**Kick-off: own-label air cylinder, 40 mm bore, 50 mm stroke**

Our client sells automation parts to machine builders under its own brand and has them made under contract. It wants a double-acting, single-rod air cylinder to ISO 15552, with adjustable end cushioning. Buyers will swap it for whatever is on the machine now, so it must fit without rework.

**Volume and cost.** 10,000 a year. Ex-works cost no more than 32 euros, labelled and with the ports closed for shipping.

**Interfaces**
- 155 mm between mounting faces. At each end, M6 threads on a 38 mm square that accept screws reaching 16 mm in.
- Centring diameter 35 d11, 10.5 mm long in front and 4 mm behind.
- Male rod thread M12 x 1.25, 24 mm long. Its shoulder stands 28.7 to 30.9 mm ahead of the front face when retracted. It is held with a 13 mm spanner.
- G1/4 ports.
- 5 mm drop-in magnetic switches, usable over the whole stroke.

**Limits.** The body fits a 60 mm square, without fittings and switches. Mass no more than 1.1 kg.

**Duty**
- 10 bar maximum, 15 bar proof, -20 to +80 °C, no added lubrication.
- 530 N working load along the rod at 6 bar. Speed up to 1,000 mm/s.
- At 6 bar the cushions stop 38 kg from 350 mm/s, or 4.5 kg from 1,000 mm/s. The customer guides the load.
- Each end also takes a 0.7 J knock at up to 10 bar without metal meeting metal.

**Use and service**
- The cushions are set with a hand tool. Nobody may be able to unscrew an adjuster right out while the cylinder is under pressure.
- Seals can be replaced with hand tools.
- The client needs a visible label area of at least 28 x 15 mm.

Materials, processes and suppliers are open.

---

**What the duty means in newtons**

At 6 bar a 40 mm piston pushes with 0.6 x 1,257 mm² = 754 N. Pulling, the rod takes up part of the area and 633 N is left. The 530 N load then leaves only 103 N for friction and back pressure. At 10 bar the push is 1,257 N. At 15 bar proof each cap is pushed off with 1,885 N. The heaviest stop is about 2.4 J, including the moving parts; 2.5 J is used below.

**1. A profiled barrel, held by short screws**

Four tie rods over a plain tube would also fit the 60 mm square. They lose because they add four long rods and the tube needs clamp-on switch holders. An extruded barrel carries two switch slots and the screw channels in one section, which serves the cost target.

The barrel is 6063-T6 with a 2.2 mm wall. At proof the hoop stress is 1.5 x 20 / 2.2 = 14 MPa. Between the lobes the round side leaves room for a 32 x 18 mm label.

**2. One screw does two jobs in each corner**

The standard wants M6 mounting threads on the 38 mm square, which is also the natural place for the cap screws. Threads cut in the aluminium caps would wear with remounting and push the cap screws elsewhere. So each cap screw has a long sleeve head with the customer's M6 thread inside.

At 3.5 N m a screw clamps with about 3.5 / (0.2 x 0.006) = 2.9 kN, against 471 N as its share at proof. It reaches 15 mm into the barrel.

**3. Sharing out 155 mm**

Two 32 mm caps leave a 91 mm barrel. Take off 50 mm of stroke, two 5 mm spigots and two buffers standing 2 mm proud, and the piston is 27 mm long. It holds two lip seals and, between them, a guide ring over a magnet.

The guide ring stands 0.26 mm proud of the piston all round, so the piston's metal stays off the bore. The magnet's middle stays at least 19 mm inside the barrel's ends, so switches can reach every position.

**4. Cushions that reach into the caps**

A 20 mm boss on each side of the piston enters a seal in the cap and shuts the main exhaust for the last 19 mm. The bosses could be separate sleeves, but that adds two pieces and two joints. They are turned in one with the piston from 6061-T6.

The mean cushion pressure is (754 N + 2.5 J / 0.019 m) / 942 mm² = 0.94 MPa, or 9.4 bar. The peak depends on the needle setting and has to be tested.

The polyurethane cushion seal is also the end buffer. Its pad gives an estimated 2,300 N/mm. A 0.7 J knock with 10 bar behind it squeezes the pad by 1.5 mm of the 2 mm available. Even with the pad flat, the boss clears the pocket's floor by 1 mm.

**5. An adjuster that stays in**

Trapped air leaves through a 2.5 mm duct, past a brass needle and into the cushion pocket. The needle's cone has a 15° half angle on a 0.5 mm pitch, so each turn opens the radial gap by 0.13 mm. Three turns cover the range.

Staking the hole would keep the needle in but would prevent changing its O-ring. A slotted M8 x 0.5 ring, screwed down on a shoulder and locked, stops the needle's collar and can be removed for service.

**6. Cast caps with thick places**

Milling 20,000 caps from bar would waste metal and machine time, so the caps are cast. The port face lies 15.6 mm above the cushion pocket. Pressure die casting tends to trap gas in sections that thick, and the port and needle holes would open the pores. The caps are therefore A356, gravity cast in a steel die with a riser, then heat-treated to T6.

This asks for 1° of draft outside. The port pad is level, and the rear face is cored. Both caps share one body: port 4 mm to one side of the middle, needle 8 mm to the other. That leaves 3.3 mm of metal between their threads.

The duct is the tight spot, with about 1.2 mm of wall to the cushion seal's groove on one side and to the O-ring's groove on the other.

**7. Rod and guidance**

The rod is C45, ground and hard chromed to 16 f8. Stainless steel would resist washdown better, but the brief doesn't ask for that and the cost target argues against it. The hardest knock pulls the rod with 3.5 - 1.3 = 2.2 kN, or 27 MPa at the thread relief, 10.2 mm across. Over the 156 mm from piston guide to rod tip at full stroke, with the tip free, the buckling load is π² x 205,000 x 3,170 / (4 x 156²) = 66 kN.

The rod runs in a POM bush 16 mm long. From 20 to -20 °C the bush shrinks about 20 x 87e-6 x 40 = 0.07 mm more than its seat, and the press is only 0.04 mm. A snap ring therefore holds it.

An M8 screw clamps the piston on the rod's end. At 14 N m it pulls with about 8.7 kN, well above the 2.2 kN with which the hardest knock pulls the rod.

**8. Air paths**

At 1,000 mm/s the piston displaces 1.26 l/s. Through the 8 mm way behind each port that is 25 m/s. Both ports face the switch side, so hoses and switch cables leave together. The cylinder itself has neither.

**Making**

- Barrel: extruded, sawn, faced, bored, tapped at both ends, anodised.
- Caps: gravity die-cast, turned at both ends, drilled, tapped, painted.
- Cap screws: cold headed from 23MnB4, thread rolled, head tapped, hardened to 8.8, zinc plated.
- Rod: turned, flats milled, ground, chromed.
- Piston, needles and retainers: turned from bar. The needles are then broached and the retainers slotted.
- Port plugs: moulded in LDPE.
- Bought: all seals and O-rings, bush, snap ring, guide ring, magnet, piston screw and washer, rod nut, label.

**Assembly and service**

1. Fit O-ring, magnet, guide ring and lip seals to the piston. Clamp it on the rod with thread locker.
2. Grease the bore and slide the piston in.
3. Fit each cap with its cushion seal, O-ring, needle and locked retainer. The front cap also gets bush, snap ring and rod seal.
4. Slide the front cap over the rod and fit the rear cap, both with their ports on the slot side. Tighten the eight screws crosswise.
5. Leak-test, cycle, and set the needles two turns open. Add nut, plugs and label.

The rod seal comes out from the front once the nut is off, and the needle's O-ring once its retainer is out. The piston seals need one cap off, and each cushion seal its own cap. For the O-ring between piston and rod, the M8 screw must also come out.

**Check against the brief**

- Mounting length 155 mm, G1/4 ports, rod thread M12 x 1.25, 24 mm long, and flats of 12.9 mm for the 13 mm spanner: met.
- Centring: met, 34.85 mm across (35 d11 allows 34.76 to 34.92 mm), 10.5 and 4 mm long.
- Mounting threads: met. They start 5 mm below the face, so a screw reaching 16 mm in engages 11 mm.
- Rod shoulder: met without pressure, 29.3 mm. With 10 bar squeezing the buffer it comes to about 28.8 mm, only 0.1 mm inside the limit; to be tested hot. Before release the rod must become 0.8 mm longer between shoulder and piston, which makes these 30.1 and about 29.6 mm.
- 60 mm square: met, 54.1 mm over the port pads.
- Mass 1.1 kg: estimated at 925 to 965 g, to be weighed.
- 530 N at 6 bar and 1,000 mm/s: to be tested for friction and throttling, above all when pulling.
- Cushioned stops: to be tested. Top speed and full load don't go together; more energy needs outside shock absorbers.
- 0.7 J knock: to be tested hot and cold; the estimate leaves 0.5 mm in hand.
- 10 bar, 15 bar proof: stresses are low, 14 MPa in the barrel against a yield of about 170 MPa, and some 1.5 x 2.5² / (2 x 1.2²) = 3 MPa in the duct's walls; leak test to confirm, above all at the duct.
- -20 to +80 °C, greased for life: to be tested.
- Cushions set with a hand tool: met, by a 2.5 mm hex key.
- Captive adjuster: missed. The adjusting key can't wind the needle out at hand torque, but a forked driver can still remove the retainer under pressure, so the instructions must say to vent first. That doesn't satisfy the brief: before release, the retainer needs a lock that can be reached only with the cap off, such as a pin let in from the cap's barrel side. Straight ahead of the retainer, a switch slot would leave the pin within reach. Beside it, only 3.8 mm is free between the slot and the port's thread. It has to be worked out how a pin there can hold the ring at whatever angle it seats, withstand a forked driver and leave enough wall to the port. The model doesn't have this lock yet. Forced with 3.5 N m, the collar's narrow face would crush before the retainer's thread gives; to be tested.
- Switches: the slots fit, with mouths 5.2 mm wide for 5 mm switches; switching distance to be tested.
- Label: met, 32 x 18 mm against 28 x 15 mm. Ports closed: met.
- Seal service with hand tools: met, with hex keys, 13 and 18 mm spanners, a forked driver and a pick.
- 32 euros: not costed; suppliers' quotes for 10,000 a year have to settle it. The extruded barrel, cast caps and C45 rod serve it. Casting returns a third or more of the poured metal as scrap, and grinding and chroming our own rod should be compared with ready-chromed bar.

The known weak spot is side load. At full stroke the bush and piston guide are only 50 mm apart, so a sideways force at the rod's tip is about tripled at the bush. The customer's guide is essential. A hard knock at the retracted end also brings the run-out of the spanner flats about 0.5 mm under the wiper, which may wear it. The longer rod called for above would keep the run-out about 0.3 mm outside.

design.py (build123d, millimetres) builds the pieces and their assembly, and ends with product, the parts list, where each made piece names the folder of its shop programs. Its other words: bodies: what moves as one, the first standing still; joins: how the copies of a body hold; joints: a tree, each at 0 in the pose drawn; holds_by: the pair that keeps a setting, or hand, or load; loose: taken away before the rest moves; flexible: thin and springy; stops: copies that meet at the end of a range; order: each copy with the way it comes from, and how far; show: about six seconds of the product at work; yearly: how many are made in a year; spec: the ratings, loads, sizes and flows of such a product; drives: what moves each axis; tools: tool points with their payload.

FILE: design.py
"""Double-acting profile air cylinder to ISO 15552: 40 mm bore, 50 mm stroke, adjustable cushions, magnet piston.

Every piece is built about its own Z axis. On caps and barrel +Y is the port side;
a cap's Z runs from its mounting face toward the barrel.
"""
from math import cos, hypot, radians, sqrt, tan

from build123d import *


# ---- Main sizes
BORE = 40
STROKE = 50
BODY_L = 105 + STROKE  # between the mounting faces
WIDTH = 54
SCREW_PITCH = 38  # ISO 15552 mounting square
CAP_L = 32
BARREL_L = BODY_L - 2 * CAP_L
AXIS_H = WIDTH / 2
LEAD = 0.4  # usual lead-in chamfer
EDGE, FINE_EDGE = 0.3, 0.2  # broken edges

# ---- Barrel
BARREL_CORE_D = 44.4
BARREL_TIP_R = 7.6  # lobe tips, about the screws
BARREL_LOBE_W = 10
BARREL_ROOT_R = 0.6
BARREL_EDGE_R = 1.5
BARREL_TOP = SCREW_PITCH / 2 + BARREL_TIP_R
SLOT_X = 9.6  # T-slots for 5 mm drop-in switches
SLOT_MOUTH = 5.2
SLOT_W = 6.4
SLOT_LIP = 1.2
SLOT_DEPTH = 5
SLOT_R = 0.4
FLUTE_X = 16.8
FLUTE_W = 3
FLUTE_DEPTH = 2.6
BORE_LEAD_L = 1.5  # lead-in for the seals
BORE_LEAD_ANGLE = 20
BARREL_THREAD_L, BARREL_CORE_L = 17, 20
CHANNEL_D = 4.2  # screw channels as extruded
LABEL_L, LABEL_W, LABEL_T = 32, 18, 0.1
LABEL_GAP = 1  # to the rear cap

# ---- Both caps
CAP_CORE_D = 45.6  # at the barrel, where the die parts
CAP_TIP_R = (WIDTH - SCREW_PITCH) / 2
CAP_LOBE_W = 13.2
CAP_ROOT_R = 1
CAP_EDGE_R = 2.5
CAP_FACE_R = 0.6
CAP_DRAFT = 1
PAD_TOP = WIDTH / 2 + 0.1  # level port face
PAD_W = 37
PAD_FROM = 7
PAD_R = 1
CENTRING_D = 34.85  # ISO 15552 spigot, 35 d11
SPIGOT_D = BORE - 0.06
SPIGOT_L = 5
SPIGOT_END = CAP_L + SPIGOT_L
RING_CORD = 1.5  # barrel and piston O-rings
RING_GROOVE_W = 2
RING_GROOVE_DEPTH = 1.15  # from the sealed face
BARREL_RING_ID = 37
BARREL_RING_Z = CAP_L + 2.7  # behind the barrel's lead-in
POCKET_D = 23  # cushion pocket
POCKET_FLOOR = 12  # 1 mm clear of the boss with the buffer squeezed flat
CUSHION_GROOVE_D = 28
CUSHION_GROOVE_W = 4.5
CUSHION_MOUTH_D = 26
CUSHION_MOUTH_L = 1.5
BUFFER_SEAT_D, BUFFER_SEAT_L = 34, 2.5  # backs the buffer and leaves it room to bulge
BUFFER_SEAT_Z = SPIGOT_END - BUFFER_SEAT_L
CUSHION_GROOVE_Z = BUFFER_SEAT_Z - CUSHION_MOUTH_L - CUSHION_GROOVE_W
HEAD_HOLE_D = 9.4
SHANK_HOLE_D = 6.4

# ---- Ports, G1/4 to ISO 228
PORT_X, PORT_Z = -4, 20.5
PORT_D, PORT_PITCH, PORT_CORE_D = 13.157, 1.337, 11.8
PORT_THREAD_L = 11
PORT_CORE_L = 13.2
PORT_WAY_D = 8  # on into the cushion pocket

# ---- Cushion valves; depths count from the port face
NEEDLE_X, NEEDLE_Z = 8, 13.5
RETAINER_D, RETAINER_PITCH, RETAINER_ID = 8, 0.5, 4.7  # M8 x 0.5
RETAINER_L, RETAINER_THREAD_L, RETAINER_NOSE_D = 4.5, 3, 7.3
RETAINER_TAP_L = RETAINER_L - 1.5 * RETAINER_PITCH
RETAINER_SLOT_W, RETAINER_SLOT_DEPTH = 1.2, 0.8
RETAINER_TURN = 20
NEEDLE_BORE_D, NEEDLE_BORE_DEPTH = 6, 9
NEEDLE_THREAD_D, NEEDLE_PITCH = 5, 0.5  # M5 x 0.5
SEAT_D, SEAT_DEPTH = 2.5, 15.9
NEEDLE_THREAD_DEPTH = SEAT_DEPTH - 1.5 * NEEDLE_PITCH
DUCT_D, DUCT_X, DUCT_Y = 2.5, 10.2, 12.9  # bypass from the chamber to the needle
DUCT_L = 23
NEEDLE_TURNS = 3  # from shut to the retainer
NEEDLE_OPEN = 2  # turns open as delivered
NEEDLE_HEAD_D, NEEDLE_HEAD_L = 4.5, 4
NEEDLE_KEY = 2.5
NEEDLE_SOCKET = NEEDLE_KEY + 0.04
NEEDLE_KEY_DEPTH, NEEDLE_PILOT_L = 2.2, 2.7
NEEDLE_COLLAR_D, NEEDLE_COLLAR_L = NEEDLE_BORE_D - 0.2, 2.7
NEEDLE_RING_ID, NEEDLE_RING_CORD = 4, 1
NEEDLE_GROOVE_D, NEEDLE_GROOVE_W = 4.4, 1.3
NEEDLE_RELIEF_D, NEEDLE_RELIEF_W = 4.3, 1.1
NEEDLE_THREAD_L = 5.7  # with its relief; eight turns stay engaged when fully open
NEEDLE_STEM_D, NEEDLE_TIP_D, NEEDLE_CONE = 3, 1.2, 15
NEEDLE_TOP_OPEN = RETAINER_L - NEEDLE_HEAD_L  # depth of the head when the collar meets the retainer
NEEDLE_SEAT_AT = SEAT_DEPTH - NEEDLE_TOP_OPEN - NEEDLE_TURNS * NEEDLE_PITCH  # where the cone fills the seat
NEEDLE_CONE_AT = NEEDLE_SEAT_AT - (NEEDLE_STEM_D - SEAT_D) / 2 / tan(radians(NEEDLE_CONE))
NEEDLE_L = NEEDLE_SEAT_AT + (SEAT_D - NEEDLE_TIP_D) / 2 / tan(radians(NEEDLE_CONE))
NEEDLE_GROOVE_AT = NEEDLE_HEAD_L + NEEDLE_COLLAR_L / 2
NEEDLE_COLLAR_END = NEEDLE_HEAD_L + NEEDLE_COLLAR_L
NEEDLE_THREAD_END = NEEDLE_COLLAR_END + NEEDLE_THREAD_L

# ---- Front cap
NOSE_L, NOSE_D = 21.3, 34
CENTRING_L = 10.5
NOSE_DRAFT = 2
NOSE_TIP_R = NOSE_D / 2 - (NOSE_L - CENTRING_L) * tan(radians(NOSE_DRAFT))
NOSE_ROOT_R, NOSE_RIM_R = 0.5, 0.8
SEAL_SEAT_D, SEAL_SEAT_L = 26, 13  # for a 16 x 26 self-retaining rod seal
SEAL_GROOVE_D, SEAL_GROOVE_R, SEAL_GROOVE_AT = 28, 1.1, 4.1  # half round, for the seal's bead
SEAL_LEAD = 0.7
SEAL_SUNK, WIPER_SUNK = 1.2, 2  # rim and wiper lip, below the mouth
SEAL_NOTCH_W, SEAL_NOTCH_L, SEAL_NOTCH_TURNS = 1.2, 1.6, (60, 150)  # for prising the seal out
SEAL_FLOOR = SEAL_SEAT_L - NOSE_L
BUSH_D, BUSH_ID, BUSH_L = 20, 16.07, 16
BUSH_PRESS = 0.04  # POM loses this in the cold, so a snap ring keeps the bush in
SNAP_WIRE, SNAP_GAP = 1.6, 10  # DIN 7993 B 20
SNAP_GROOVE_D, SNAP_GROOVE_R = BUSH_D + SNAP_WIRE, 0.9
SNAP_Z = SEAL_FLOOR + 2
BUSH_Z = SNAP_Z + SNAP_WIRE / 2
ROD_WAY_D = 17.5

# ---- Rear cap
REAR_CENTRING_L = 4  # ISO 15552
REAR_RECESS_D, REAR_RECESS_FLOOR = 29, 7  # cored out
REAR_RECESS_R = 2
CORE_DRAFT = 3

# ---- Cap screws, with the ISO 15552 M6 mounting thread in their heads
# Set to 3.5 N m with thread locker: each clamps six times its share of the 15 bar proof load.
SCREW_D, SCREW_THREAD_PITCH, SCREW_CORE_D = 6, 1, 5
SCREW_HEAD_D = 9
SCREW_HEAD_L = 24
SCREW_SUNK = 1
SCREW_L, SCREW_PLAIN_L, SCREW_TIP = 22, 2, 0.8
SCREW_KEY, SCREW_KEY_DEPTH = 6.1, 4  # for a 6 mm key
MOUNT_THREAD_L, MOUNT_CORE_L = 17, 19.5
SCREW_SEAT = SCREW_SUNK + SCREW_HEAD_L

# ---- End buffers, the outer part of the 92 Shore A cushion seals
# Each gives about 2300 N a mm: a knock of 0.7 J squeezes it by 1.2 with 6 bar behind the piston and by 1.5 with 10 bar,
# so that the piston never meets the cap.
BUFFER_H = 2  # proud of the cap
BUFFER_D, BUFFER_ID = 32, 24  # leaves the lip room to lift
BUFFER_NOTCH_W = 3  # four, as deep as the buffer stands proud, so that return air reaches the whole piston

# ---- Piston
PISTON_L = BARREL_L - STROKE - 2 * (SPIGOT_L + BUFFER_H)
PISTON_D = 39.4
CUP_GROOVE_D, CUP_GROOVE_W, CUP_LAND = 32, 4, 2.5  # for 40 x 32 lip seals
CUP_W, CUP_LIP = 3.5, 0.4
GUIDE_ID, GUIDE_W, GUIDE_D, GUIDE_GAP = 37, 9.8, BORE - 0.08, 1.5
MAGNET_ID, MAGNET_W, MAGNET_D, MAGNET_GAP = 31, 5, 36.5, 0.5
RING_PLAY = 0.2  # of guide ring and magnet in their grooves
ROD_SEAT_D, ROD_SEAT_Z = 16, 6  # H8, through the front boss; the rod's whole end bears on its floor
PISTON_RING_ID, PISTON_RING_Z = 15.5, 3
PISTON_SCREW_D, PISTON_SCREW_PITCH, PISTON_SCREW_L, PISTON_HOLE_D = 8, 1.25, 35, 8.5
WASHER_D, WASHER_ID, WASHER_T = 16, 8.4, 1.6  # ISO 7089 M8

WASHER_SEAT_D = 16.5  # through the rear boss

# ---- Cushion bosses, turned in one with the piston
CUSHION_L = 19
CUSHION_LIP_AT = 3  # from the buffer face to the sealing lip
BOSS_D, BOSS_ROOT_R = 20, 0.5
BOSS_TAPER_L, BOSS_TIP_D = 2, 18.6
BOSS_L = CUSHION_L + CUSHION_LIP_AT + BOSS_TAPER_L

# ---- Rod; its Z runs from the shoulder toward the piston
ROD_D, ROD_CHROME = 15.94, 0.015  # as ground; the hard chrome brings it to 16 f8
ROD_OUT = 29.3  # shoulder ahead of the front face, retracted; 10 bar squeeze the buffer by 0.5 more
ROD_THREAD_D, ROD_PITCH, ROD_THREAD_L = 12, 1.25, 24  # ISO 15552 rod end
ROD_RELIEF_D, ROD_RELIEF_W = 10.2, 2
ROD_TIP_CHAMFER = 0.9
ROD_LEAD_L, ROD_LEAD_ANGLE = 1.5, 20  # eases the rod seal on, and the piston's O-ring at the other end
FLATS, FLATS_L = 12.9, 6.5  # for a 13 mm spanner
FLATS_RAMP, FLATS_BLEND_R = 30, 3.2  # their run-out lifts the seal's lips on to the shank, and ends outside the wiper
PISTON_X = BODY_L - SPIGOT_END - BUFFER_H - PISTON_L  # its front face, retracted
ROD_END = ROD_OUT + PISTON_X + ROD_SEAT_Z
ROD_TAP_L, ROD_CORE_D, ROD_CORE_L = 15, 6.8, 19
NUT_FLATS, NUT_T, NUT_GAP, NUT_SINK = 18, 6, 1.2, 0.5  # ISO 4035
FLATS_TURN, NUT_TURN = 10, 12

# ---- Shipping plugs
PLUG_FLANGE_D, PLUG_T = 17, 0.9
# The plug is 0.2 to 0.4 tight on the crests of the port's thread, which is drawn plain at its major diameter
PLUG_D, PLUG_GRIP_D = PORT_CORE_D + 0.4, PORT_CORE_D + 0.2
PLUG_GRIP_L, PLUG_L, PLUG_END_D = 4, 6.5, 11
PLUG_PIP_D, PLUG_PIP_H = 5, 1.5
LOOP_W, LOOP_REACH, LOOP_SIDE, LOOP_BAR = 13, 25, 1.8, 4
FRONT_LOOP_TURN, REAR_LOOP_TURN = 7, -3
PLUG_PULL = 25  # clear of the port

DRILL_POINT, JIG_DRILL_POINT = 140, 118
ON_BASE = (Align.CENTER, Align.CENTER, Align.MIN)


def half_section(*corners):
    """The face (radius, z) that a turned shape is revolved from."""
    with BuildSketch(Plane.XZ) as section:
        with BuildLine():
            Polyline(*corners, close=True)
        make_face()
    return section.sketch


def band(inner_d, outer_d, z, width):
    """The half section of a plain ring or groove that starts at z."""
    return half_section((inner_d / 2, z), (outer_d / 2, z), (outer_d / 2, z + width), (inner_d / 2, z + width))


def point_l(d, point=DRILL_POINT):
    """Length of a drill's point."""
    return d / 2 / tan(radians(point / 2))


def drilled(d, depth, point=DRILL_POINT):
    """The half section of a drilled hole from z = 0 downward."""
    return half_section((0, 0), (d / 2, 0), (d / 2, -depth), (0, -depth - point_l(d, point)))


def screw_square():
    return GridLocations(SCREW_PITCH, SCREW_PITCH, 2, 2)


def lobed_outline(core_d, tip_r, lobe_w, root_r, edge_r):
    """A round core with four lobes on the diagonals, filled flat on the port side."""
    side = SCREW_PITCH + 2 * tip_r
    apex = lobe_w / sqrt(2)
    with BuildSketch() as outline:
        RectangleRounded(side, side, tip_r)
        with PolarLocations(0, 3, start_angle=180, angular_range=270):
            Polygon((apex, 0), (apex + side, -side), (apex + side, side), align=None, mode=Mode.SUBTRACT)
        Circle(core_d / 2)
        fillet([v for v in outline.vertices() if abs(hypot(v.X, v.Y) - core_d / 2) < 0.01], root_r)
        flank_ends = [v for v in outline.vertices() if abs(abs(abs(v.X) - abs(v.Y)) - apex) < 0.01]
        fillet([v for v in flank_ends if hypot(v.X, v.Y) > side / 2], edge_r)
    return outline.sketch


def barrel_outline():
    """The extruded section's outside: lobes, two switch slots and a flute beside each."""
    with BuildSketch() as outline:
        add(lobed_outline(BARREL_CORE_D, BARREL_TIP_R, BARREL_LOBE_W, BARREL_ROOT_R, BARREL_EDGE_R))
        with Locations((-SLOT_X, BARREL_TOP), (SLOT_X, BARREL_TOP)):
            Rectangle(SLOT_MOUTH, 2 * SLOT_DEPTH - 1, mode=Mode.SUBTRACT)
            with Locations((0, -(SLOT_LIP + SLOT_DEPTH) / 2)):
                RectangleRounded(SLOT_W, SLOT_DEPTH - SLOT_LIP, SLOT_R, mode=Mode.SUBTRACT)
        with Locations((-FLUTE_X, BARREL_TOP), (FLUTE_X, BARREL_TOP)):
            SlotOverall(2 * FLUTE_DEPTH, FLUTE_W, rotation=90, mode=Mode.SUBTRACT)
        fillet([v for v in outline.vertices().group_by(Axis.Y)[-1] if abs(v.X) < SCREW_PITCH / 2 - 0.1], SLOT_R)
    return outline.sketch


def make_barrel():
    lead_r = BORE / 2 + BORE_LEAD_L * tan(radians(BORE_LEAD_ANGLE))
    with BuildPart() as barrel:
        extrude(barrel_outline(), BARREL_L)
        revolve(half_section((0, 0), (lead_r, 0), (BORE / 2, BORE_LEAD_L), (BORE / 2, BARREL_L - BORE_LEAD_L),
                             (lead_r, BARREL_L), (0, BARREL_L)), Axis.Z, mode=Mode.SUBTRACT)
        with Locations(Plane.YX, Plane.XY.offset(BARREL_L)):
            with screw_square():
                Hole(CHANNEL_D / 2)
                Hole(SCREW_CORE_D / 2, BARREL_CORE_L)
                CounterSinkHole(SCREW_D / 2, SCREW_D / 2 + LEAD, BARREL_THREAD_L, 90)
    return barrel.part


def cap_block(stock=0.0):
    """The drafted, lobed body that both caps share; stock lengthens it at both faces."""
    more = stock * tan(radians(CAP_DRAFT))
    outline = lobed_outline(CAP_CORE_D + 2 * more, CAP_TIP_R + more, CAP_LOBE_W + 2 * more, CAP_ROOT_R - more, CAP_EDGE_R + more)
    with BuildPart() as block:
        extrude(Plane((0, 0, CAP_L + stock), x_dir=(-1, 0, 0), z_dir=(0, 0, -1)) * outline, CAP_L + 2 * stock, taper=CAP_DRAFT)
        fillet(block.faces().sort_by(Axis.Z)[0].edges(), CAP_FACE_R + stock)
    return block.part


def port_face(x, z):
    """A plane on the port pad, looking outward."""
    return Plane((x, PAD_TOP, z), x_dir=(1, 0, 0), z_dir=(0, 1, 0))


def pocket_mouth_profile():
    """(radius, z) of the buffer's seat and the mouth of the cushion pocket, from the spigot's end inward."""
    seat_r, mouth_r = BUFFER_SEAT_D / 2, CUSHION_MOUTH_D / 2
    return [(seat_r + EDGE, SPIGOT_END), (seat_r, SPIGOT_END - EDGE), (seat_r, BUFFER_SEAT_Z),
            (mouth_r + LEAD, BUFFER_SEAT_Z), (mouth_r, BUFFER_SEAT_Z - LEAD), (mouth_r, CUSHION_GROOVE_Z)]


def cap_body():
    """What both caps share: spigot, cushion pocket, port, cushion valve and screw holes."""
    groove_r = BORE / 2 - RING_GROOVE_DEPTH
    needle_core_r = (NEEDLE_THREAD_D - NEEDLE_PITCH) / 2
    with BuildPart() as cap:
        add(cap_block())
        with BuildSketch(port_face(0, (PAD_FROM + CAP_L) / 2)) as pad:
            Rectangle(PAD_W, CAP_L - PAD_FROM)
            fillet(pad.vertices().group_by(Axis.Y)[-1], PAD_R)
        extrude(amount=-2)
        # Spigot into the barrel, with its O-ring groove
        revolve(half_section((0, CAP_L), (SPIGOT_D / 2, CAP_L), (SPIGOT_D / 2, SPIGOT_END - LEAD),
                             (SPIGOT_D / 2 - LEAD, SPIGOT_END), (0, SPIGOT_END)), Axis.Z)
        revolve(band(2 * groove_r, BORE, BARREL_RING_Z - RING_GROOVE_W / 2, RING_GROOVE_W), Axis.Z, mode=Mode.SUBTRACT)
        # Cushion pocket, with the seat of the buffer and the groove of its seal
        revolve(half_section((0, SPIGOT_END), *pocket_mouth_profile(), (POCKET_D / 2, CUSHION_GROOVE_Z),
                             (POCKET_D / 2, POCKET_FLOOR), (0, POCKET_FLOOR)), Axis.Z, mode=Mode.SUBTRACT)
        revolve(band(POCKET_D, CUSHION_GROOVE_D, CUSHION_GROOVE_Z, CUSHION_GROOVE_W), Axis.Z, mode=Mode.SUBTRACT)
        # Port
        with Locations(port_face(PORT_X, PORT_Z)):
            CounterSinkHole(PORT_D / 2, PORT_D / 2 + LEAD, PORT_THREAD_L, 90)
            Hole(PORT_CORE_D / 2, PORT_CORE_L)
            Hole(PORT_WAY_D / 2, PAD_TOP)
        # Cushion valve: the retainer's thread and shoulder, seal bore, thread, chamber and the seat into the pocket
        with Locations(port_face(NEEDLE_X, NEEDLE_Z)):
            CounterSinkHole(RETAINER_D / 2, RETAINER_D / 2 + FINE_EDGE, RETAINER_TAP_L, 90)
            Hole((RETAINER_D - RETAINER_PITCH) / 2, RETAINER_L)
            Hole(NEEDLE_BORE_D / 2, NEEDLE_BORE_DEPTH)
            Hole(NEEDLE_THREAD_D / 2, NEEDLE_THREAD_DEPTH)
            Hole(needle_core_r, SEAT_DEPTH)
            Hole(SEAT_D / 2, PAD_TOP)
        with Locations(port_face(NEEDLE_X, NEEDLE_Z).offset(-RETAINER_L)):
            CounterSinkHole(NEEDLE_BORE_D / 2, NEEDLE_BORE_D / 2 + FINE_EDGE, 1, 90)
        duct = Pos(DUCT_X, DUCT_Y, SPIGOT_END)
        revolve(duct * drilled(DUCT_D, DUCT_L, JIG_DRILL_POINT), Axis(duct.position, (0, 0, 1)), mode=Mode.SUBTRACT)
        # Screw holes
        with Locations(Plane.YX):
            with screw_square():
                CounterBoreHole(SHANK_HOLE_D / 2, HEAD_HOLE_D / 2, SCREW_SEAT)
                CounterSinkHole(HEAD_HOLE_D / 2, HEAD_HOLE_D / 2 + EDGE, 1, 90)
    return cap.part


def nose_profile():
    """(radius, z) of the front cap's nose, from its mouth to the mounting face."""
    step = (CENTRING_D - NOSE_D) / 2
    return [(NOSE_TIP_R, -NOSE_L), (NOSE_D / 2, -CENTRING_L - step), (CENTRING_D / 2, -CENTRING_L), (CENTRING_D / 2, 0)]


def nose_bore_profile():
    """(radius, z) of seal seat, bush seat and rod way, from the mouth to the cushion pocket."""
    return [(SEAL_SEAT_D / 2 + SEAL_LEAD, -NOSE_L), (SEAL_SEAT_D / 2, SEAL_LEAD - NOSE_L), (SEAL_SEAT_D / 2, SEAL_FLOOR),
            (BUSH_D / 2 + LEAD, SEAL_FLOOR), (BUSH_D / 2, SEAL_FLOOR + LEAD), (BUSH_D / 2, BUSH_Z + BUSH_L),
            (ROD_WAY_D / 2, BUSH_Z + BUSH_L), (ROD_WAY_D / 2, POCKET_FLOOR)]


def nose_grooves():
    """(root diameter, radius, z) of the half-round grooves for the rod seal's bead and the snap ring."""
    return [(SEAL_GROOVE_D, SEAL_GROOVE_R, SEAL_GROOVE_AT - NOSE_L), (SNAP_GROOVE_D, SNAP_GROOVE_R, SNAP_Z)]


def root_edge(part):
    """Where a centring spigot meets the mounting face."""
    circles = part.edges().filter_by(GeomType.CIRCLE).filter_by_position(Axis.Z, -0.01, 0.01)
    return [e for e in circles if abs(e.radius - CENTRING_D / 2) < 0.01]


def make_front_cap():
    with BuildPart() as cap:
        add(cap_body())
        revolve(half_section((0, -NOSE_L), *nose_profile(), (0, 0)), Axis.Z)
        fillet(cap.faces().sort_by(Axis.Z)[0].edges(), NOSE_RIM_R)
        fillet(root_edge(cap), NOSE_ROOT_R)
        revolve(half_section((0, -NOSE_L), *nose_bore_profile(), (0, POCKET_FLOOR)), Axis.Z, mode=Mode.SUBTRACT)
        for root_d, radius, z in nose_grooves():
            with Locations((0, 0, z)):
                Torus(root_d / 2 - radius, radius, mode=Mode.SUBTRACT)
    return cap.part


def rear_spigot_profile():
    """(radius, z) of the rear centring spigot, from its end to the mounting face."""
    return [(CENTRING_D / 2 - LEAD, -REAR_CENTRING_L), (CENTRING_D / 2, LEAD - REAR_CENTRING_L), (CENTRING_D / 2, 0)]


def rear_recess(beyond=0.0):
    """The cored hollow in the rear face; beyond: how far it runs on past the spigot's end."""
    depth = REAR_CENTRING_L + REAR_RECESS_FLOOR
    slope = tan(radians(CORE_DRAFT))
    with BuildPart() as recess:
        with Locations((0, 0, -REAR_CENTRING_L - beyond)):
            Cone(REAR_RECESS_D / 2 + beyond * slope, REAR_RECESS_D / 2 - depth * slope, depth + beyond, align=ON_BASE)
        fillet(recess.faces().sort_by(Axis.Z)[-1].edges(), REAR_RECESS_R)
    return recess.part


def make_rear_cap():
    with BuildPart() as cap:
        add(cap_body())
        revolve(half_section((0, -REAR_CENTRING_L), *rear_spigot_profile(), (0, 0)), Axis.Z)
        fillet(root_edge(cap), NOSE_ROOT_R)
        add(rear_recess(), mode=Mode.SUBTRACT)
    return cap.part


def make_cap_screw():
    """Sleeve-head screw. The head bears at z = 0, the shank points to -z."""
    head_r, shank_r = SCREW_HEAD_D / 2, SCREW_D / 2
    top = Plane.XY.offset(SCREW_HEAD_L)
    with BuildPart() as screw:
        revolve(half_section((0, -SCREW_L), (shank_r - SCREW_TIP, -SCREW_L), (shank_r, SCREW_TIP - SCREW_L), (shank_r, 0),
                             (head_r - FINE_EDGE, 0), (head_r, FINE_EDGE), (head_r, SCREW_HEAD_L - EDGE),
                             (head_r - EDGE, SCREW_HEAD_L), (0, SCREW_HEAD_L)), Axis.Z)
        fillet(screw.edges().filter_by_position(Axis.Z, -0.01, 0.01).sort_by(SortBy.RADIUS)[0], FINE_EDGE)
        with BuildSketch(top):
            RegularPolygon(SCREW_KEY / 2, 6, major_radius=False)
        extrude(amount=-SCREW_KEY_DEPTH, mode=Mode.SUBTRACT)
        revolve(top * drilled(SCREW_CORE_D, MOUNT_CORE_L), Axis.Z, mode=Mode.SUBTRACT)
        with Locations(top):
            Hole(SCREW_D / 2, MOUNT_THREAD_L)
    return screw.part


def rod_lead_r():
    return ROD_D / 2 - ROD_LEAD_L * tan(radians(ROD_LEAD_ANGLE))


def rod_nose_profile():
    """(radius, z) of the threaded end, from the tip to the start of the shank."""
    thread_r = ROD_THREAD_D / 2
    return [(thread_r - ROD_TIP_CHAMFER, -ROD_THREAD_L), (thread_r, ROD_TIP_CHAMFER - ROD_THREAD_L), (thread_r, 0),
            (rod_lead_r(), 0), (ROD_D / 2, ROD_LEAD_L)]


def flat_section():
    """What one spanner flat takes away, with its ramped run-out."""
    ramp_end = FLATS_L + (ROD_D - FLATS / 2) / tan(radians(FLATS_RAMP))
    with BuildSketch(Plane.XZ) as section:
        Polygon((FLATS / 2, 0), (ROD_D, 0), (ROD_D, ramp_end), (FLATS / 2, FLATS_L), align=None)
        fillet(section.vertices().group_by(Axis.X)[0].sort_by(Axis.Y)[-1], FLATS_BLEND_R)
    return section.sketch


def make_piston_rod():
    end = Plane.XY.offset(ROD_END)
    with BuildPart() as rod:
        revolve(half_section((0, -ROD_THREAD_L), *rod_nose_profile(), (ROD_D / 2, ROD_END - ROD_LEAD_L),
                             (rod_lead_r(), ROD_END), (0, ROD_END)), Axis.Z)
        revolve(band(ROD_RELIEF_D, ROD_D, -ROD_RELIEF_W, ROD_RELIEF_W), Axis.Z, mode=Mode.SUBTRACT)
        for turn in (0, 180):
            extrude(Rot(0, 0, turn) * flat_section(), ROD_D / 2, both=True, mode=Mode.SUBTRACT)
        # Thread for the piston screw
        revolve(end * drilled(ROD_CORE_D, ROD_CORE_L), Axis.Z, mode=Mode.SUBTRACT)
        with Locations(end):
            CounterSinkHole(PISTON_SCREW_D / 2, PISTON_SCREW_D / 2 + FINE_EDGE, ROD_TAP_L, 90)
    return rod.part


def piston_grooves():
    """(root diameter, start, width) of the grooves for both seals, the guide ring and the magnet."""
    guide_w, magnet_w = GUIDE_W + RING_PLAY, MAGNET_W + RING_PLAY
    return [(CUP_GROOVE_D, CUP_LAND, CUP_GROOVE_W), (CUP_GROOVE_D, PISTON_L - CUP_LAND - CUP_GROOVE_W, CUP_GROOVE_W),
            (GUIDE_ID, (PISTON_L - guide_w) / 2, guide_w), (MAGNET_ID, (PISTON_L - magnet_w) / 2, magnet_w)]


def piston_end_profile(face, way):
    """(radius, z) of the piston's end whose face lies at that z and looks that way: from the boss's tip to the rim."""
    corners = [(BOSS_TIP_D / 2, BOSS_L), (BOSS_D / 2, BOSS_L - BOSS_TAPER_L), (BOSS_D / 2, 0), (PISTON_D / 2 - LEAD, 0), (PISTON_D / 2, -LEAD)]
    return [(r, face + way * out) for r, out in corners]


def make_piston():
    """Piston and both cushion bosses in one; its front face lies at z = 0"""
    with BuildPart() as piston:
        revolve(half_section((0, -BOSS_L), *piston_end_profile(0, -1), *piston_end_profile(PISTON_L, 1)[::-1], (0, PISTON_L + BOSS_L)), Axis.Z)
        circles = piston.edges().filter_by(GeomType.CIRCLE).filter_by_position(Axis.Z, -0.01, PISTON_L + 0.01)
        fillet(circles.group_by(SortBy.RADIUS)[0], BOSS_ROOT_R)
        for root_d, start, width in piston_grooves():
            revolve(band(root_d, BORE, start, width), Axis.Z, mode=Mode.SUBTRACT)
        with Locations(Plane.YX.offset(BOSS_L)):
            Hole(PISTON_HOLE_D / 2)
            CounterSinkHole(ROD_SEAT_D / 2, ROD_SEAT_D / 2 + LEAD, BOSS_L + ROD_SEAT_Z, 90)
        with Locations(Plane.XY.offset(PISTON_L + BOSS_L)):
            CounterSinkHole(WASHER_SEAT_D / 2, WASHER_SEAT_D / 2 + EDGE, BOSS_L, 90)
        revolve(band(PISTON_HOLE_D, ROD_SEAT_D + 2 * RING_GROOVE_DEPTH, PISTON_RING_Z - RING_GROOVE_W / 2, RING_GROOVE_W),
                Axis.Z, mode=Mode.SUBTRACT)
    return piston.part


def make_rod_bush():
    """Pressed in up to the cap's shoulder"""
    with BuildPart() as bush:
        revolve(band(BUSH_ID, BUSH_D + BUSH_PRESS, 0, BUSH_L), Axis.Z)
        chamfer(bush.edges().filter_by(GeomType.CIRCLE), LEAD)
    return bush.part


def needle_profile():
    """(radius, z) of the needle from its tip to its head, which ends at z = 0."""
    thread_r, collar_r, head_r = NEEDLE_THREAD_D / 2, NEEDLE_COLLAR_D / 2, NEEDLE_HEAD_D / 2
    collar_end, thread_end = NEEDLE_COLLAR_END, NEEDLE_THREAD_END
    return [(NEEDLE_TIP_D / 2, -NEEDLE_L), (NEEDLE_STEM_D / 2, -NEEDLE_CONE_AT), (NEEDLE_STEM_D / 2, -thread_end),
            (thread_r - LEAD, -thread_end), (thread_r, LEAD - thread_end), (thread_r, -collar_end),
            (collar_r - FINE_EDGE, -collar_end), (collar_r, FINE_EDGE - collar_end), (collar_r, -NEEDLE_HEAD_L),
            (head_r, -NEEDLE_HEAD_L), (head_r, -FINE_EDGE), (head_r - FINE_EDGE, 0)]


def make_cushion_needle():
    with BuildPart() as needle:
        revolve(half_section((0, -NEEDLE_L), *needle_profile(), (0, 0)), Axis.Z)
        revolve(band(NEEDLE_GROOVE_D, NEEDLE_BORE_D, -NEEDLE_GROOVE_AT - NEEDLE_GROOVE_W / 2, NEEDLE_GROOVE_W), Axis.Z, mode=Mode.SUBTRACT)
        revolve(band(NEEDLE_RELIEF_D, NEEDLE_BORE_D, -NEEDLE_COLLAR_END - NEEDLE_RELIEF_W, NEEDLE_RELIEF_W), Axis.Z, mode=Mode.SUBTRACT)
        revolve(drilled(NEEDLE_KEY, NEEDLE_PILOT_L), Axis.Z, mode=Mode.SUBTRACT)
        with BuildSketch():
            RegularPolygon(NEEDLE_SOCKET / 2, 6, major_radius=False)
        extrude(amount=-NEEDLE_KEY_DEPTH, mode=Mode.SUBTRACT)
    return needle.part


def retainer_profile():
    """(radius, z) of the retainer's outside, from the nose that seats in the cap, over the thread, to its top."""
    nose_r, thread_r = RETAINER_NOSE_D / 2, RETAINER_D / 2
    return [(nose_r, -RETAINER_L), (nose_r, nose_r - thread_r - RETAINER_THREAD_L), (thread_r, -RETAINER_THREAD_L), (thread_r, 0)]


def make_needle_retainer():
    """Its top at z = 0 lies flush with the port face."""
    with BuildPart() as ring:
        revolve(half_section((RETAINER_ID / 2, -RETAINER_L), *retainer_profile(), (RETAINER_ID / 2, 0)), Axis.Z)
        Box(2 * RETAINER_D, RETAINER_SLOT_W, 2 * RETAINER_SLOT_DEPTH, mode=Mode.SUBTRACT)
    return ring.part


def plug_cup_profile(wall=0.0):
    """(radius, z) of the plug's cup from the flange to the axis, outside or a wall further in."""
    floor = wall - PLUG_L
    return [(PLUG_D / 2 - wall, PLUG_T), (PLUG_GRIP_D / 2 - wall, -PLUG_GRIP_L), (PLUG_END_D / 2 - wall, floor),
            (PLUG_PIP_D / 2 - PLUG_T + wall, floor), (PLUG_PIP_D / 4 - PLUG_T + wall, floor + PLUG_PIP_H), (0, floor + PLUG_PIP_H)]


def make_port_plug():
    """The flange lies on the port face at z = 0; the pull loop points along +x."""
    with BuildPart() as plug:
        with BuildSketch():
            with Locations((LOOP_REACH / 2, 0)):
                RectangleRounded(LOOP_REACH, LOOP_W, 1)
            with Locations(((LOOP_REACH - LOOP_BAR) / 2, 0)):
                RectangleRounded(LOOP_REACH - LOOP_BAR, LOOP_W - 2 * LOOP_SIDE, 0.5, mode=Mode.SUBTRACT)
            Circle(PLUG_FLANGE_D / 2)
        extrude(amount=PLUG_T)
        revolve(half_section((0, PLUG_T), *plug_cup_profile()), Axis.Z)
        revolve(half_section((0, PLUG_T), *plug_cup_profile(PLUG_T)), Axis.Z, mode=Mode.SUBTRACT)
    return plug.part


# ---- Bought parts. Lips and O-rings are drawn free, so they reach into what they press on.

def make_rod_seal():
    """Polyurethane wiper, retaining bead and pressure lips."""
    seat_r, lip_r = SEAL_SEAT_D / 2, ROD_D / 2 - 0.4
    with BuildPart() as seal:
        revolve(half_section((lip_r, WIPER_SUNK), (lip_r + 1.2, WIPER_SUNK - 0.2), (9.8, 4.2), (10.4, 4.2), (10.7, SEAL_SUNK),
                             (seat_r, SEAL_SUNK), (seat_r, 8), (seat_r + 0.4, 12), (seat_r - 0.8, SEAL_SEAT_L), (11.2, 8.6), (9.8, 8.6),
                             (lip_r + 1.2, SEAL_SEAT_L - 0.4), (lip_r, 11.8), (8.3, 8), (8.3, 5)), Axis.Z)
        with Locations(*[Rot(0, 0, turn) * Pos(seat_r - 1, 0, SEAL_SUNK) for turn in SEAL_NOTCH_TURNS]):
            Box(4, SEAL_NOTCH_W, SEAL_NOTCH_L, align=ON_BASE, mode=Mode.SUBTRACT)
        with Locations((0, 0, SEAL_GROOVE_AT)):
            Torus(SEAL_GROOVE_D / 2 - SEAL_GROOVE_R, SEAL_GROOVE_R)
    return seal.part


def make_cushion_seal():
    """Cushion seal and end buffer; z = 0 is the groove's floor. Trapped air presses its lip on to the boss,
    air from the port lifts it and passes the notches in the buffer face"""
    pad_r, seat = BUFFER_ID / 2, BUFFER_SEAT_Z - CUSHION_GROOVE_Z
    face = seat + BUFFER_SEAT_L + BUFFER_H
    lip_r, lip_z = BOSS_D / 2 - 0.5, face - CUSHION_LIP_AT
    groove_r, mouth_r = CUSHION_GROOVE_D / 2, CUSHION_MOUTH_D / 2
    with BuildPart() as seal:
        revolve(half_section((POCKET_D / 2, 0), (groove_r - 0.5, 0), (groove_r + 0.5, 1.5), (groove_r + 0.5, 3),
                             (groove_r - 0.5, CUSHION_GROOVE_W), (mouth_r, CUSHION_GROOVE_W), (mouth_r, seat), (BUFFER_D / 2, seat),
                             (BUFFER_D / 2, face), (pad_r, face), (pad_r - 0.4, lip_z - 2.5), (lip_r + 1.1, lip_z + 0.4),
                             (lip_r, lip_z), (lip_r, lip_z - 0.6), (pad_r - 1.2, lip_z - 4)), Axis.Z)
        with Locations((0, 0, face - BUFFER_H)):
            with PolarLocations((BUFFER_ID + BUFFER_D) / 4, 4):
                Box(BUFFER_D - BUFFER_ID, BUFFER_NOTCH_W, BUFFER_H, align=ON_BASE, mode=Mode.SUBTRACT)
    return seal.part


def make_piston_seal():
    """U-cup with its heel at z = 0 and its lips toward +z"""
    inner_r, outer_r = CUP_GROOVE_D / 2, BORE / 2
    middle = (inner_r + outer_r) / 2
    with BuildPart() as seal:
        revolve(half_section((inner_r, 0), (outer_r - 0.3, 0), (outer_r + CUP_LIP, CUP_W - 0.6), (outer_r - 0.7, CUP_W),
                             (middle + 0.3, CUP_W / 2), (middle - 0.3, CUP_W / 2), (inner_r + 0.8, CUP_W),
                             (inner_r - 0.3, CUP_W - 0.6)), Axis.Z)
    return seal.part


def split_ring(inner_d, outer_d, width, gap):
    with BuildPart() as ring:
        revolve(band(inner_d, outer_d, -width / 2, width), Axis.Z)
        with Locations(Location((0, -outer_d / 2, 0), (0, 30, 0))):
            Box(gap, inner_d / 2, 2 * width, mode=Mode.SUBTRACT)
    return ring.part


def make_guide_ring():
    return split_ring(GUIDE_ID, GUIDE_D, GUIDE_W, GUIDE_GAP)


def make_magnet_ring():
    return split_ring(MAGNET_ID, MAGNET_D, MAGNET_W, MAGNET_GAP)


def make_o_ring(inner_d, cord):
    with BuildPart() as ring:
        Torus((inner_d + cord) / 2, cord / 2)
    return ring.part


def make_snap_ring():
    """Round wire, as it sits in its groove"""
    with BuildPart() as ring:
        Torus(BUSH_D / 2, SNAP_WIRE / 2)
        with Locations((0, BUSH_D / 2, 0)):
            Box(SNAP_GAP, BUSH_D / 2, 2 * SNAP_WIRE, mode=Mode.SUBTRACT)
    return ring.part


def make_rod_nut():
    corner_r, flat_r, hole_r = NUT_FLATS / 2 / cos(radians(30)), NUT_FLATS / 2, ROD_THREAD_D / 2
    drop = (corner_r + 0.1 - flat_r + 0.2) * tan(radians(30))
    with BuildPart() as nut:
        with BuildSketch():
            RegularPolygon(flat_r, 6, major_radius=False)
        extrude(amount=NUT_T)
        revolve(half_section((hole_r, NUT_SINK), (hole_r + NUT_SINK, 0), (flat_r - 0.2, 0), (corner_r + 0.1, drop),
                             (corner_r + 0.1, NUT_T - drop), (flat_r - 0.2, NUT_T), (hole_r + NUT_SINK, NUT_T),
                             (hole_r, NUT_T - NUT_SINK)), Axis.Z, mode=Mode.INTERSECT)
    return nut.part


def make_piston_screw():
    with BuildPart() as screw:
        Cylinder(6.5, PISTON_SCREW_D, align=ON_BASE)
        with Locations((0, 0, -PISTON_SCREW_L)):
            Cylinder(PISTON_SCREW_D / 2, PISTON_SCREW_L, align=ON_BASE)
        with BuildSketch(Plane.XY.offset(PISTON_SCREW_D)):
            RegularPolygon(3, 6, major_radius=False)
        extrude(amount=-4, mode=Mode.SUBTRACT)
    return screw.part


def make_piston_washer():
    with BuildPart() as washer:
        revolve(band(WASHER_ID, WASHER_D, 0, WASHER_T), Axis.Z)
    return washer.part


def make_label():
    """Blank film on the barrel's round wall, toward -x."""
    with BuildPart() as label:
        revolve(band(BARREL_CORE_D, BARREL_CORE_D + 2 * LABEL_T, 0, LABEL_L), Axis.Z)
        with Locations((-BARREL_CORE_D / 2, 0, 0)):
            Box(BARREL_CORE_D / 2, LABEL_W, LABEL_L, align=ON_BASE, mode=Mode.INTERSECT)
    return label.part


def rearward(x):
    """On the bore's axis at x: the piece's Z toward the rear, its Y up."""
    return Plane((x, 0, AXIS_H), x_dir=(0, 1, 0), z_dir=(1, 0, 0)).location


def forward(x):
    """On the bore's axis at x: the piece's Z toward the rod's tip, its Y up."""
    return Plane((x, 0, AXIS_H), x_dir=(0, -1, 0), z_dir=(-1, 0, 0)).location

CAPS = [rearward(0), forward(BODY_L)]
PORTS = [cap * port_face(PORT_X, PORT_Z).location for cap in CAPS]
VALVES = [cap * port_face(NEEDLE_X, NEEDLE_Z).location for cap in CAPS]
NEEDLES = [valve * Pos(0, 0, -NEEDLE_TOP_OPEN - (NEEDLE_TURNS - NEEDLE_OPEN) * NEEDLE_PITCH) for valve in VALVES]
SCREWS = [cap * spot * Pos(0, 0, SCREW_SEAT) * Rot(180, 0, 0) for cap in CAPS for spot in screw_square()]
PISTON_REAR_X = PISTON_X + PISTON_L
CUP_HEEL = CUP_LAND + CUP_GROOVE_W

if __name__ == "__main__":
    cap_screw, needle, retainer, plug = make_cap_screw(), make_cushion_needle(), make_needle_retainer(), make_port_plug()
    cushion_seal, piston_seal = make_cushion_seal(), make_piston_seal()
    barrel_ring, needle_ring = make_o_ring(BARREL_RING_ID, RING_CORD), make_o_ring(NEEDLE_RING_ID, NEEDLE_RING_CORD)
    assembly = Compound(children=[
        rearward(CAP_L) * make_barrel(),  # Barrel-1
        CAPS[0] * make_front_cap(),  # Front cap-1
        CAPS[1] * make_rear_cap(),  # Rear cap-1
        *[place * cap_screw for place in SCREWS],  # Cap screw
        *[cap * Pos(0, 0, BARREL_RING_Z) * barrel_ring for cap in CAPS],  # Barrel O-ring
        *[cap * Pos(0, 0, CUSHION_GROOVE_Z) * cushion_seal for cap in CAPS],  # Cushion seal
        rearward(BUSH_Z) * make_rod_bush(),  # Rod bush-1
        rearward(SNAP_Z) * make_snap_ring(),  # Snap ring-1
        rearward(-NOSE_L) * make_rod_seal(),  # Rod seal-1
        *[place * needle for place in NEEDLES],  # Cushion needle
        *[place * Pos(0, 0, -NEEDLE_GROOVE_AT) * needle_ring for place in NEEDLES],  # Needle O-ring
        *[valve * Rot(0, 0, RETAINER_TURN) * retainer for valve in VALVES],  # Needle retainer
        *[port * Rot(0, 0, turn) * plug for port, turn in zip(PORTS, (FRONT_LOOP_TURN, REAR_LOOP_TURN))],  # Port plug
        rearward(BODY_L - CAP_L - LABEL_GAP - LABEL_L) * make_label(),  # Label-1
        rearward(-ROD_OUT) * Rot(0, 0, FLATS_TURN) * make_piston_rod(),  # Piston rod-1
        forward(-ROD_OUT - NUT_GAP) * Rot(0, 0, NUT_TURN) * make_rod_nut(),  # Rod nut-1
        rearward(PISTON_X) * make_piston(),  # Piston-1
        *[place * piston_seal for place in (forward(PISTON_X + CUP_HEEL), rearward(PISTON_REAR_X - CUP_HEEL))],  # Piston seal
        rearward(PISTON_X + PISTON_L / 2) * make_magnet_ring(),  # Magnet ring-1
        rearward(PISTON_X + PISTON_L / 2) * Rot(0, 0, 90) * make_guide_ring(),  # Guide ring-1
        rearward(PISTON_X + PISTON_RING_Z) * make_o_ring(PISTON_RING_ID, RING_CORD),  # Piston O-ring-1
        rearward(PISTON_REAR_X) * make_piston_washer(),  # Piston washer-1
        rearward(PISTON_REAR_X + WASHER_T) * make_piston_screw(),  # Piston screw-1
    ])


def copies(name, *numbers):
    return [f"{name}-{n}" for n in numbers]


def thread(male, d, pitch, start, end):
    return {"male": male, "d": d, "pitch": pitch, "from": list(start), "to": list(end)}


def below(place, depth):
    return list((place * Pos(0, 0, -depth)).position)


SQUARE = [(spot.position.X, spot.position.Y) for spot in screw_square()]
CAP_THREADS = [
    thread(False, PORT_D, PORT_PITCH, (PORT_X, PAD_TOP, PORT_Z), (PORT_X, PAD_TOP - PORT_THREAD_L, PORT_Z)),
    thread(False, RETAINER_D, RETAINER_PITCH, (NEEDLE_X, PAD_TOP, NEEDLE_Z), (NEEDLE_X, PAD_TOP - RETAINER_TAP_L, NEEDLE_Z)),
    thread(False, NEEDLE_THREAD_D, NEEDLE_PITCH, (NEEDLE_X, PAD_TOP - NEEDLE_BORE_DEPTH, NEEDLE_Z), (NEEDLE_X, PAD_TOP - NEEDLE_THREAD_DEPTH, NEEDLE_Z)),
]
FRONT, REAR, UP = [-1, 0, 0], [1, 0, 0], [0, 0, 1]
NEEDLE_RANGE = [-360 * NEEDLE_OPEN, 360 * (NEEDLE_TURNS - NEEDLE_OPEN)]


def cap_steps(n, cap, inward):
    """Seals and cushion valve of one cap."""
    return [
        {"put": [cap]},
        {"put": [f"Cushion seal-{n}"], "from": inward, "travel": 15},
        {"put": [f"Barrel O-ring-{n}"], "from": inward, "travel": 10},
        {"group": f"needle {n}", "steps": [{"put": [f"Cushion needle-{n}"]}, {"put": [f"Needle O-ring-{n}"], "from": UP, "travel": 8}]},
        {"put": [f"@needle {n}"], "from": UP, "travel": 25},
        {"put": [f"Needle retainer-{n}"], "from": UP, "travel": 10},
    ]


product = {
    "name": "ISO 15552 air cylinder 40 x 50 with adjustable cushions",
    "yearly": 10000,
    "pieces": {
        "Barrel": {"folder": "barrel", "material": "aluminium 6063-T6", "finish": "#dcdee0 anodised aluminium",
                   "threads": [thread(False, SCREW_D, SCREW_THREAD_PITCH, (x, y, z), (x, y, abs(z - BARREL_THREAD_L))) for x, y in SQUARE for z in (0, BARREL_L)]},
        # Both caps are in the T6 temper, which the material's name leaves out
        "Front cap": {"folder": "front_cap", "material": "aluminium A356", "finish": "#c4c6c9 paint", "threads": CAP_THREADS},
        "Rear cap": {"folder": "rear_cap", "material": "aluminium A356", "finish": "#c4c6c9 paint", "threads": CAP_THREADS},
        "Cap screw": {"folder": "cap_screw", "material": "bolt steel 23MnB4", "finish": "zinc steel",
                      "threads": [thread(True, SCREW_D, SCREW_THREAD_PITCH, (0, 0, -SCREW_L), (0, 0, -SCREW_PLAIN_L)),
                                  thread(False, SCREW_D, SCREW_THREAD_PITCH, (0, 0, SCREW_HEAD_L - SCREW_KEY_DEPTH), (0, 0, SCREW_HEAD_L - MOUNT_THREAD_L))]},
        "Piston rod": {"folder": "piston_rod", "material": "steel C45", "finish": "chrome",
                       "threads": [thread(True, ROD_THREAD_D, ROD_PITCH, (0, 0, -ROD_THREAD_L), (0, 0, -ROD_RELIEF_W)),
                                   thread(False, PISTON_SCREW_D, PISTON_SCREW_PITCH, (0, 0, ROD_END), (0, 0, ROD_END - ROD_TAP_L))]},
        "Piston": {"folder": "piston", "material": "aluminium 6061-T6", "finish": "aluminium"},
        "Rod bush": {"bought": "plain bearing bush 16 x 20 x 16, POM", "material": "acetal (POM)", "finish": "white plastic", "grams": 2.5},
        "Snap ring": {"bought": "round wire snap ring DIN 7993 B 20", "material": "spring steel", "finish": "blackened steel", "grams": 0.8, "flexible": True},
        "Cushion needle": {"folder": "cushion_needle", "material": "brass C360", "finish": "brass",
                           "threads": [thread(True, NEEDLE_THREAD_D, NEEDLE_PITCH, (0, 0, -NEEDLE_COLLAR_END - NEEDLE_RELIEF_W), (0, 0, -NEEDLE_THREAD_END))]},
        "Needle retainer": {"folder": "needle_retainer", "material": "brass C360", "finish": "brass",
                            "threads": [thread(True, RETAINER_D, RETAINER_PITCH, (0, 0, -RETAINER_THREAD_L), (0, 0, 0))]},
        # The plugs are translucent
        "Port plug": {"folder": "port_plug", "material": "LDPE", "finish": "#d3d9e8 plastic"},
        "Rod seal": {"bought": "pneumatic rod seal and wiper 16 x 26, self-retaining, polyurethane", "material": "TPU", "finish": "#17805f rubber", "grams": 3},
        "Cushion seal": {"bought": "cushion and buffer seal 20 x 28 x 10.5, polyurethane 92 Shore A", "material": "TPU", "finish": "#d9cfa8 rubber", "grams": 3.5},
        "Piston seal": {"bought": "pneumatic piston lip seal 40 x 32 x 3.5, NBR", "material": "rubber NBR", "finish": "black rubber", "grams": 1.6},
        "Guide ring": {"bought": "split piston guide ring 40 x 37 x 9.8, POM", "material": "acetal (POM)", "finish": "#e6d9a0 plastic", "grams": 2.4, "flexible": True},
        "Magnet ring": {"bought": "split flexible magnet ring 36.5 x 31 x 5, ferrite in NBR", "material": "rubber NBR", "finish": "#3a3230 rubber", "grams": 5.5},
        "Barrel O-ring": {"bought": "ORING 37x1.5", "material": "rubber NBR"},
        "Piston O-ring": {"bought": "ORING 15.5x1.5", "material": "rubber NBR"},
        "Needle O-ring": {"bought": "ORING 4x1", "material": "rubber NBR"},
        "Piston screw": {"bought": "ISO4762 M8x35"},
        "Piston washer": {"bought": "ISO7089 M8"},
        # The user's lock nut: it runs free on the thread until it is jammed against a rod end, and is counted with the rod
        "Rod nut": {"bought": "ISO4035 M12x1.25", "material": "steel", "finish": "nickel"},
        "Label": {"bought": "self-adhesive polyester label 32 x 18", "material": "PET", "finish": "#e4e5e3 plastic", "grams": 0.07},
    },
    "bodies": {
        "housing": ["Barrel-1"],
        "rod": ["Piston rod-1", "Rod nut-1", "Piston-1", *copies("Piston seal", 1, 2), "Magnet ring-1",
                "Guide ring-1", "Piston O-ring-1", "Piston washer-1", "Piston screw-1"],
        "front needle": ["Cushion needle-1", "Needle O-ring-1"],
        "rear needle": ["Cushion needle-2", "Needle O-ring-2"],
        "front plug": ["Port plug-1"],
        "rear plug": ["Port plug-2"],
    },
    # Cap screws, piston screw and needle retainers also carry thread locker; only their threads are listed
    "joins": [
        ["Rod bush-1", "Front cap-1", "press"],
        ["Snap ring-1", "Front cap-1", "snap"],
        ["Rod seal-1", "Front cap-1", "snap"],
        ["Label-1", "Barrel-1", "glue"],
    ],
    "joints": [
        {"name": "stroke", "type": "turn-slide", "on": "housing", "moves": "rod", "at": [0, 0, AXIS_H], "axis": FRONT, "range": [0, STROKE]},
        {"name": "front cushion", "type": "screw", "on": "housing", "moves": "front needle", "at": below(VALVES[0], 0), "axis": UP,
         "pitch": NEEDLE_PITCH, "range": NEEDLE_RANGE, "holds_by": ["Needle O-ring-1", "Front cap-1"]},
        {"name": "rear cushion", "type": "screw", "on": "housing", "moves": "rear needle", "at": below(VALVES[1], 0), "axis": UP,
         "pitch": NEEDLE_PITCH, "range": NEEDLE_RANGE, "holds_by": ["Needle O-ring-2", "Rear cap-1"]},
        # The shipping plugs stick on the thread crests by friction and are pulled right out before air is connected
        *[{"name": f"{end} plug", "type": "slide", "on": "housing", "moves": f"{end} plug", "at": below(port, 0), "axis": UP,
           "range": [0, PLUG_PULL], "loose": True} for end, port in zip(("front", "rear"), PORTS)],
    ],
    # The stroke ends on the polyurethane buffers, which are drawn unsqueezed.
    "stops": [
        {"joint": "stroke.slide", "at": 0, "between": ["Piston-1", "Cushion seal-2"]},
        {"joint": "stroke.slide", "at": STROKE, "between": ["Piston-1", "Cushion seal-1"]},
        {"joint": "front cushion", "at": NEEDLE_RANGE[0], "between": ["Cushion needle-1", "Front cap-1"]},
        {"joint": "front cushion", "at": NEEDLE_RANGE[1], "between": ["Cushion needle-1", "Needle retainer-1"]},
        {"joint": "rear cushion", "at": NEEDLE_RANGE[0], "between": ["Cushion needle-2", "Rear cap-1"]},
        {"joint": "rear cushion", "at": NEEDLE_RANGE[1], "between": ["Cushion needle-2", "Needle retainer-2"]},
    ],
    # No electrics: switches and valve are the user's. Air on the 40 mm piston pushes with 754 N at 6 bar and 1257 N at 10 bar;
    # it pulls with 633 and 1056 N, and only the push is listed
    # Top speed and full payload do not go together. At 6 bar, with the exhaust throttled, each cushion stops 2.5 J and stays
    # under the 15 bar proof pressure: 38 kg from 350 mm/s, or 4.5 kg from 1000 mm/s, with its needle 1.5 turns open.
    # More than that needs the user's own shock absorbers.
    "drives": [{"joint": "stroke.slide", "by": ["Barrel-1", "Piston-1"], "rated": 754, "peak": 1257, "speed": 1000, "brake": False}],
    # The payload is a load along the rod, half the force at 6 bar, on the user's own guide; it must not hang across the rod
    "tools": [{"on": "Piston rod-1", "at": [-ROD_OUT - ROD_THREAD_L, 0, AXIS_H], "payload_kg": 38}],
    "order": [
        {"put": ["Barrel-1"]},
        {"group": "piston", "steps": [
            {"put": ["Piston-1"]},
            {"put": ["Piston O-ring-1"], "from": FRONT, "travel": 35},
            {"put": ["Magnet ring-1"], "from": FRONT, "travel": 45},
            {"put": ["Guide ring-1"], "from": FRONT, "travel": 45},
            {"put": ["Piston seal-1"], "from": FRONT, "travel": 35},
            {"put": ["Piston seal-2"], "from": REAR, "travel": 35},
        ]},
        {"group": "rod", "steps": [
            {"put": ["Piston rod-1"]},
            {"put": ["@piston"], "from": REAR, "travel": 40},
            {"group": "piston screw", "steps": [{"put": ["Piston screw-1"]}, {"put": ["Piston washer-1"], "from": FRONT, "travel": 45}]},
            {"put": ["@piston screw"], "from": REAR, "travel": 70},
        ]},
        {"put": ["@rod"], "from": FRONT, "travel": 115},
        {"group": "front end", "steps": [
            *cap_steps(1, "Front cap-1", REAR),
            {"put": ["Rod bush-1"], "from": FRONT, "travel": 40},
            {"put": ["Snap ring-1"], "from": FRONT, "travel": 20},
            {"put": ["Rod seal-1"], "from": FRONT, "travel": 20},
        ]},
        {"put": ["@front end"], "from": FRONT, "travel": 100},
        {"put": copies("Cap screw", 1, 2, 3, 4), "from": FRONT, "travel": 55},
        {"group": "rear end", "steps": cap_steps(2, "Rear cap-1", FRONT)},
        {"put": ["@rear end"], "from": REAR, "travel": 35},
        {"put": copies("Cap screw", 5, 6, 7, 8), "from": REAR, "travel": 55},
        {"put": ["Rod nut-1"], "from": FRONT, "travel": 30},
        {"put": copies("Port plug", 1, 2), "from": UP, "travel": 15},
        {"put": ["Label-1"], "from": [0, -1, 0], "travel": 15},
    ],
    "show": [
        {"move": {"front plug": PLUG_PULL, "rear plug": PLUG_PULL}, "seconds": 0.6},
        {"move": {"front cushion": -180, "rear cushion": -180}, "seconds": 0.6},
        {"move": {"stroke.turn": 90}, "seconds": 0.6},
        *[{"move": {"stroke.slide": to}, "seconds": seconds}
          for to, seconds in 2 * [(STROKE - CUSHION_L, 0.4), (STROKE, 0.7), (CUSHION_L, 0.4), (0, 0.7)]],
    ],
    "spec": {
        "grams": 925,
        "size": [ROD_OUT + ROD_THREAD_L + BODY_L + REAR_CENTRING_L, WIDTH, None],
        "mates": [["Front cap-1", "G1/4"], ["Rear cap-1", "G1/4"], ["Piston rod-1", "M12x1.25"], ["Cap screw-1", "M6"], ["Front cap-1", "holes 38"], ["Rear cap-1", "holes 38"]],
        "work": [{"drive": "stroke.slide", "by": "fluid", "out": "stroke.slide", "travel": STROKE, "newtons": 530, "rated": 754}],
        "loads": [{"in": "Barrel-1", "bar": 10}, {"in": "Front cap-1", "bar": 10}, {"in": "Rear cap-1", "bar": 10},
                  {"on": "Piston rod-1", "newtons": 1257, "way": REAR, "at": [-ROD_OUT - ROD_THREAD_L, 0, AXIS_H]}],
        "flows": [
            {"of": "air", "bar": 10, "in": below(PORTS[0], 9), "out": [SPIGOT_END + 2, 0, AXIS_H + 15], "open": {"stroke.slide": 0},
             "shut": {"stroke.slide": STROKE - 5, "front cushion": NEEDLE_RANGE[0]}, "bore": 4},
            {"of": "air", "bar": 10, "in": below(PORTS[1], 9), "out": [BODY_L - SPIGOT_END - 2, 0, AXIS_H + 15], "open": {"stroke.slide": STROKE},
             "shut": {"stroke.slide": 5, "rear cushion": NEEDLE_RANGE[0]}, "bore": 4},
        ],
    },
}
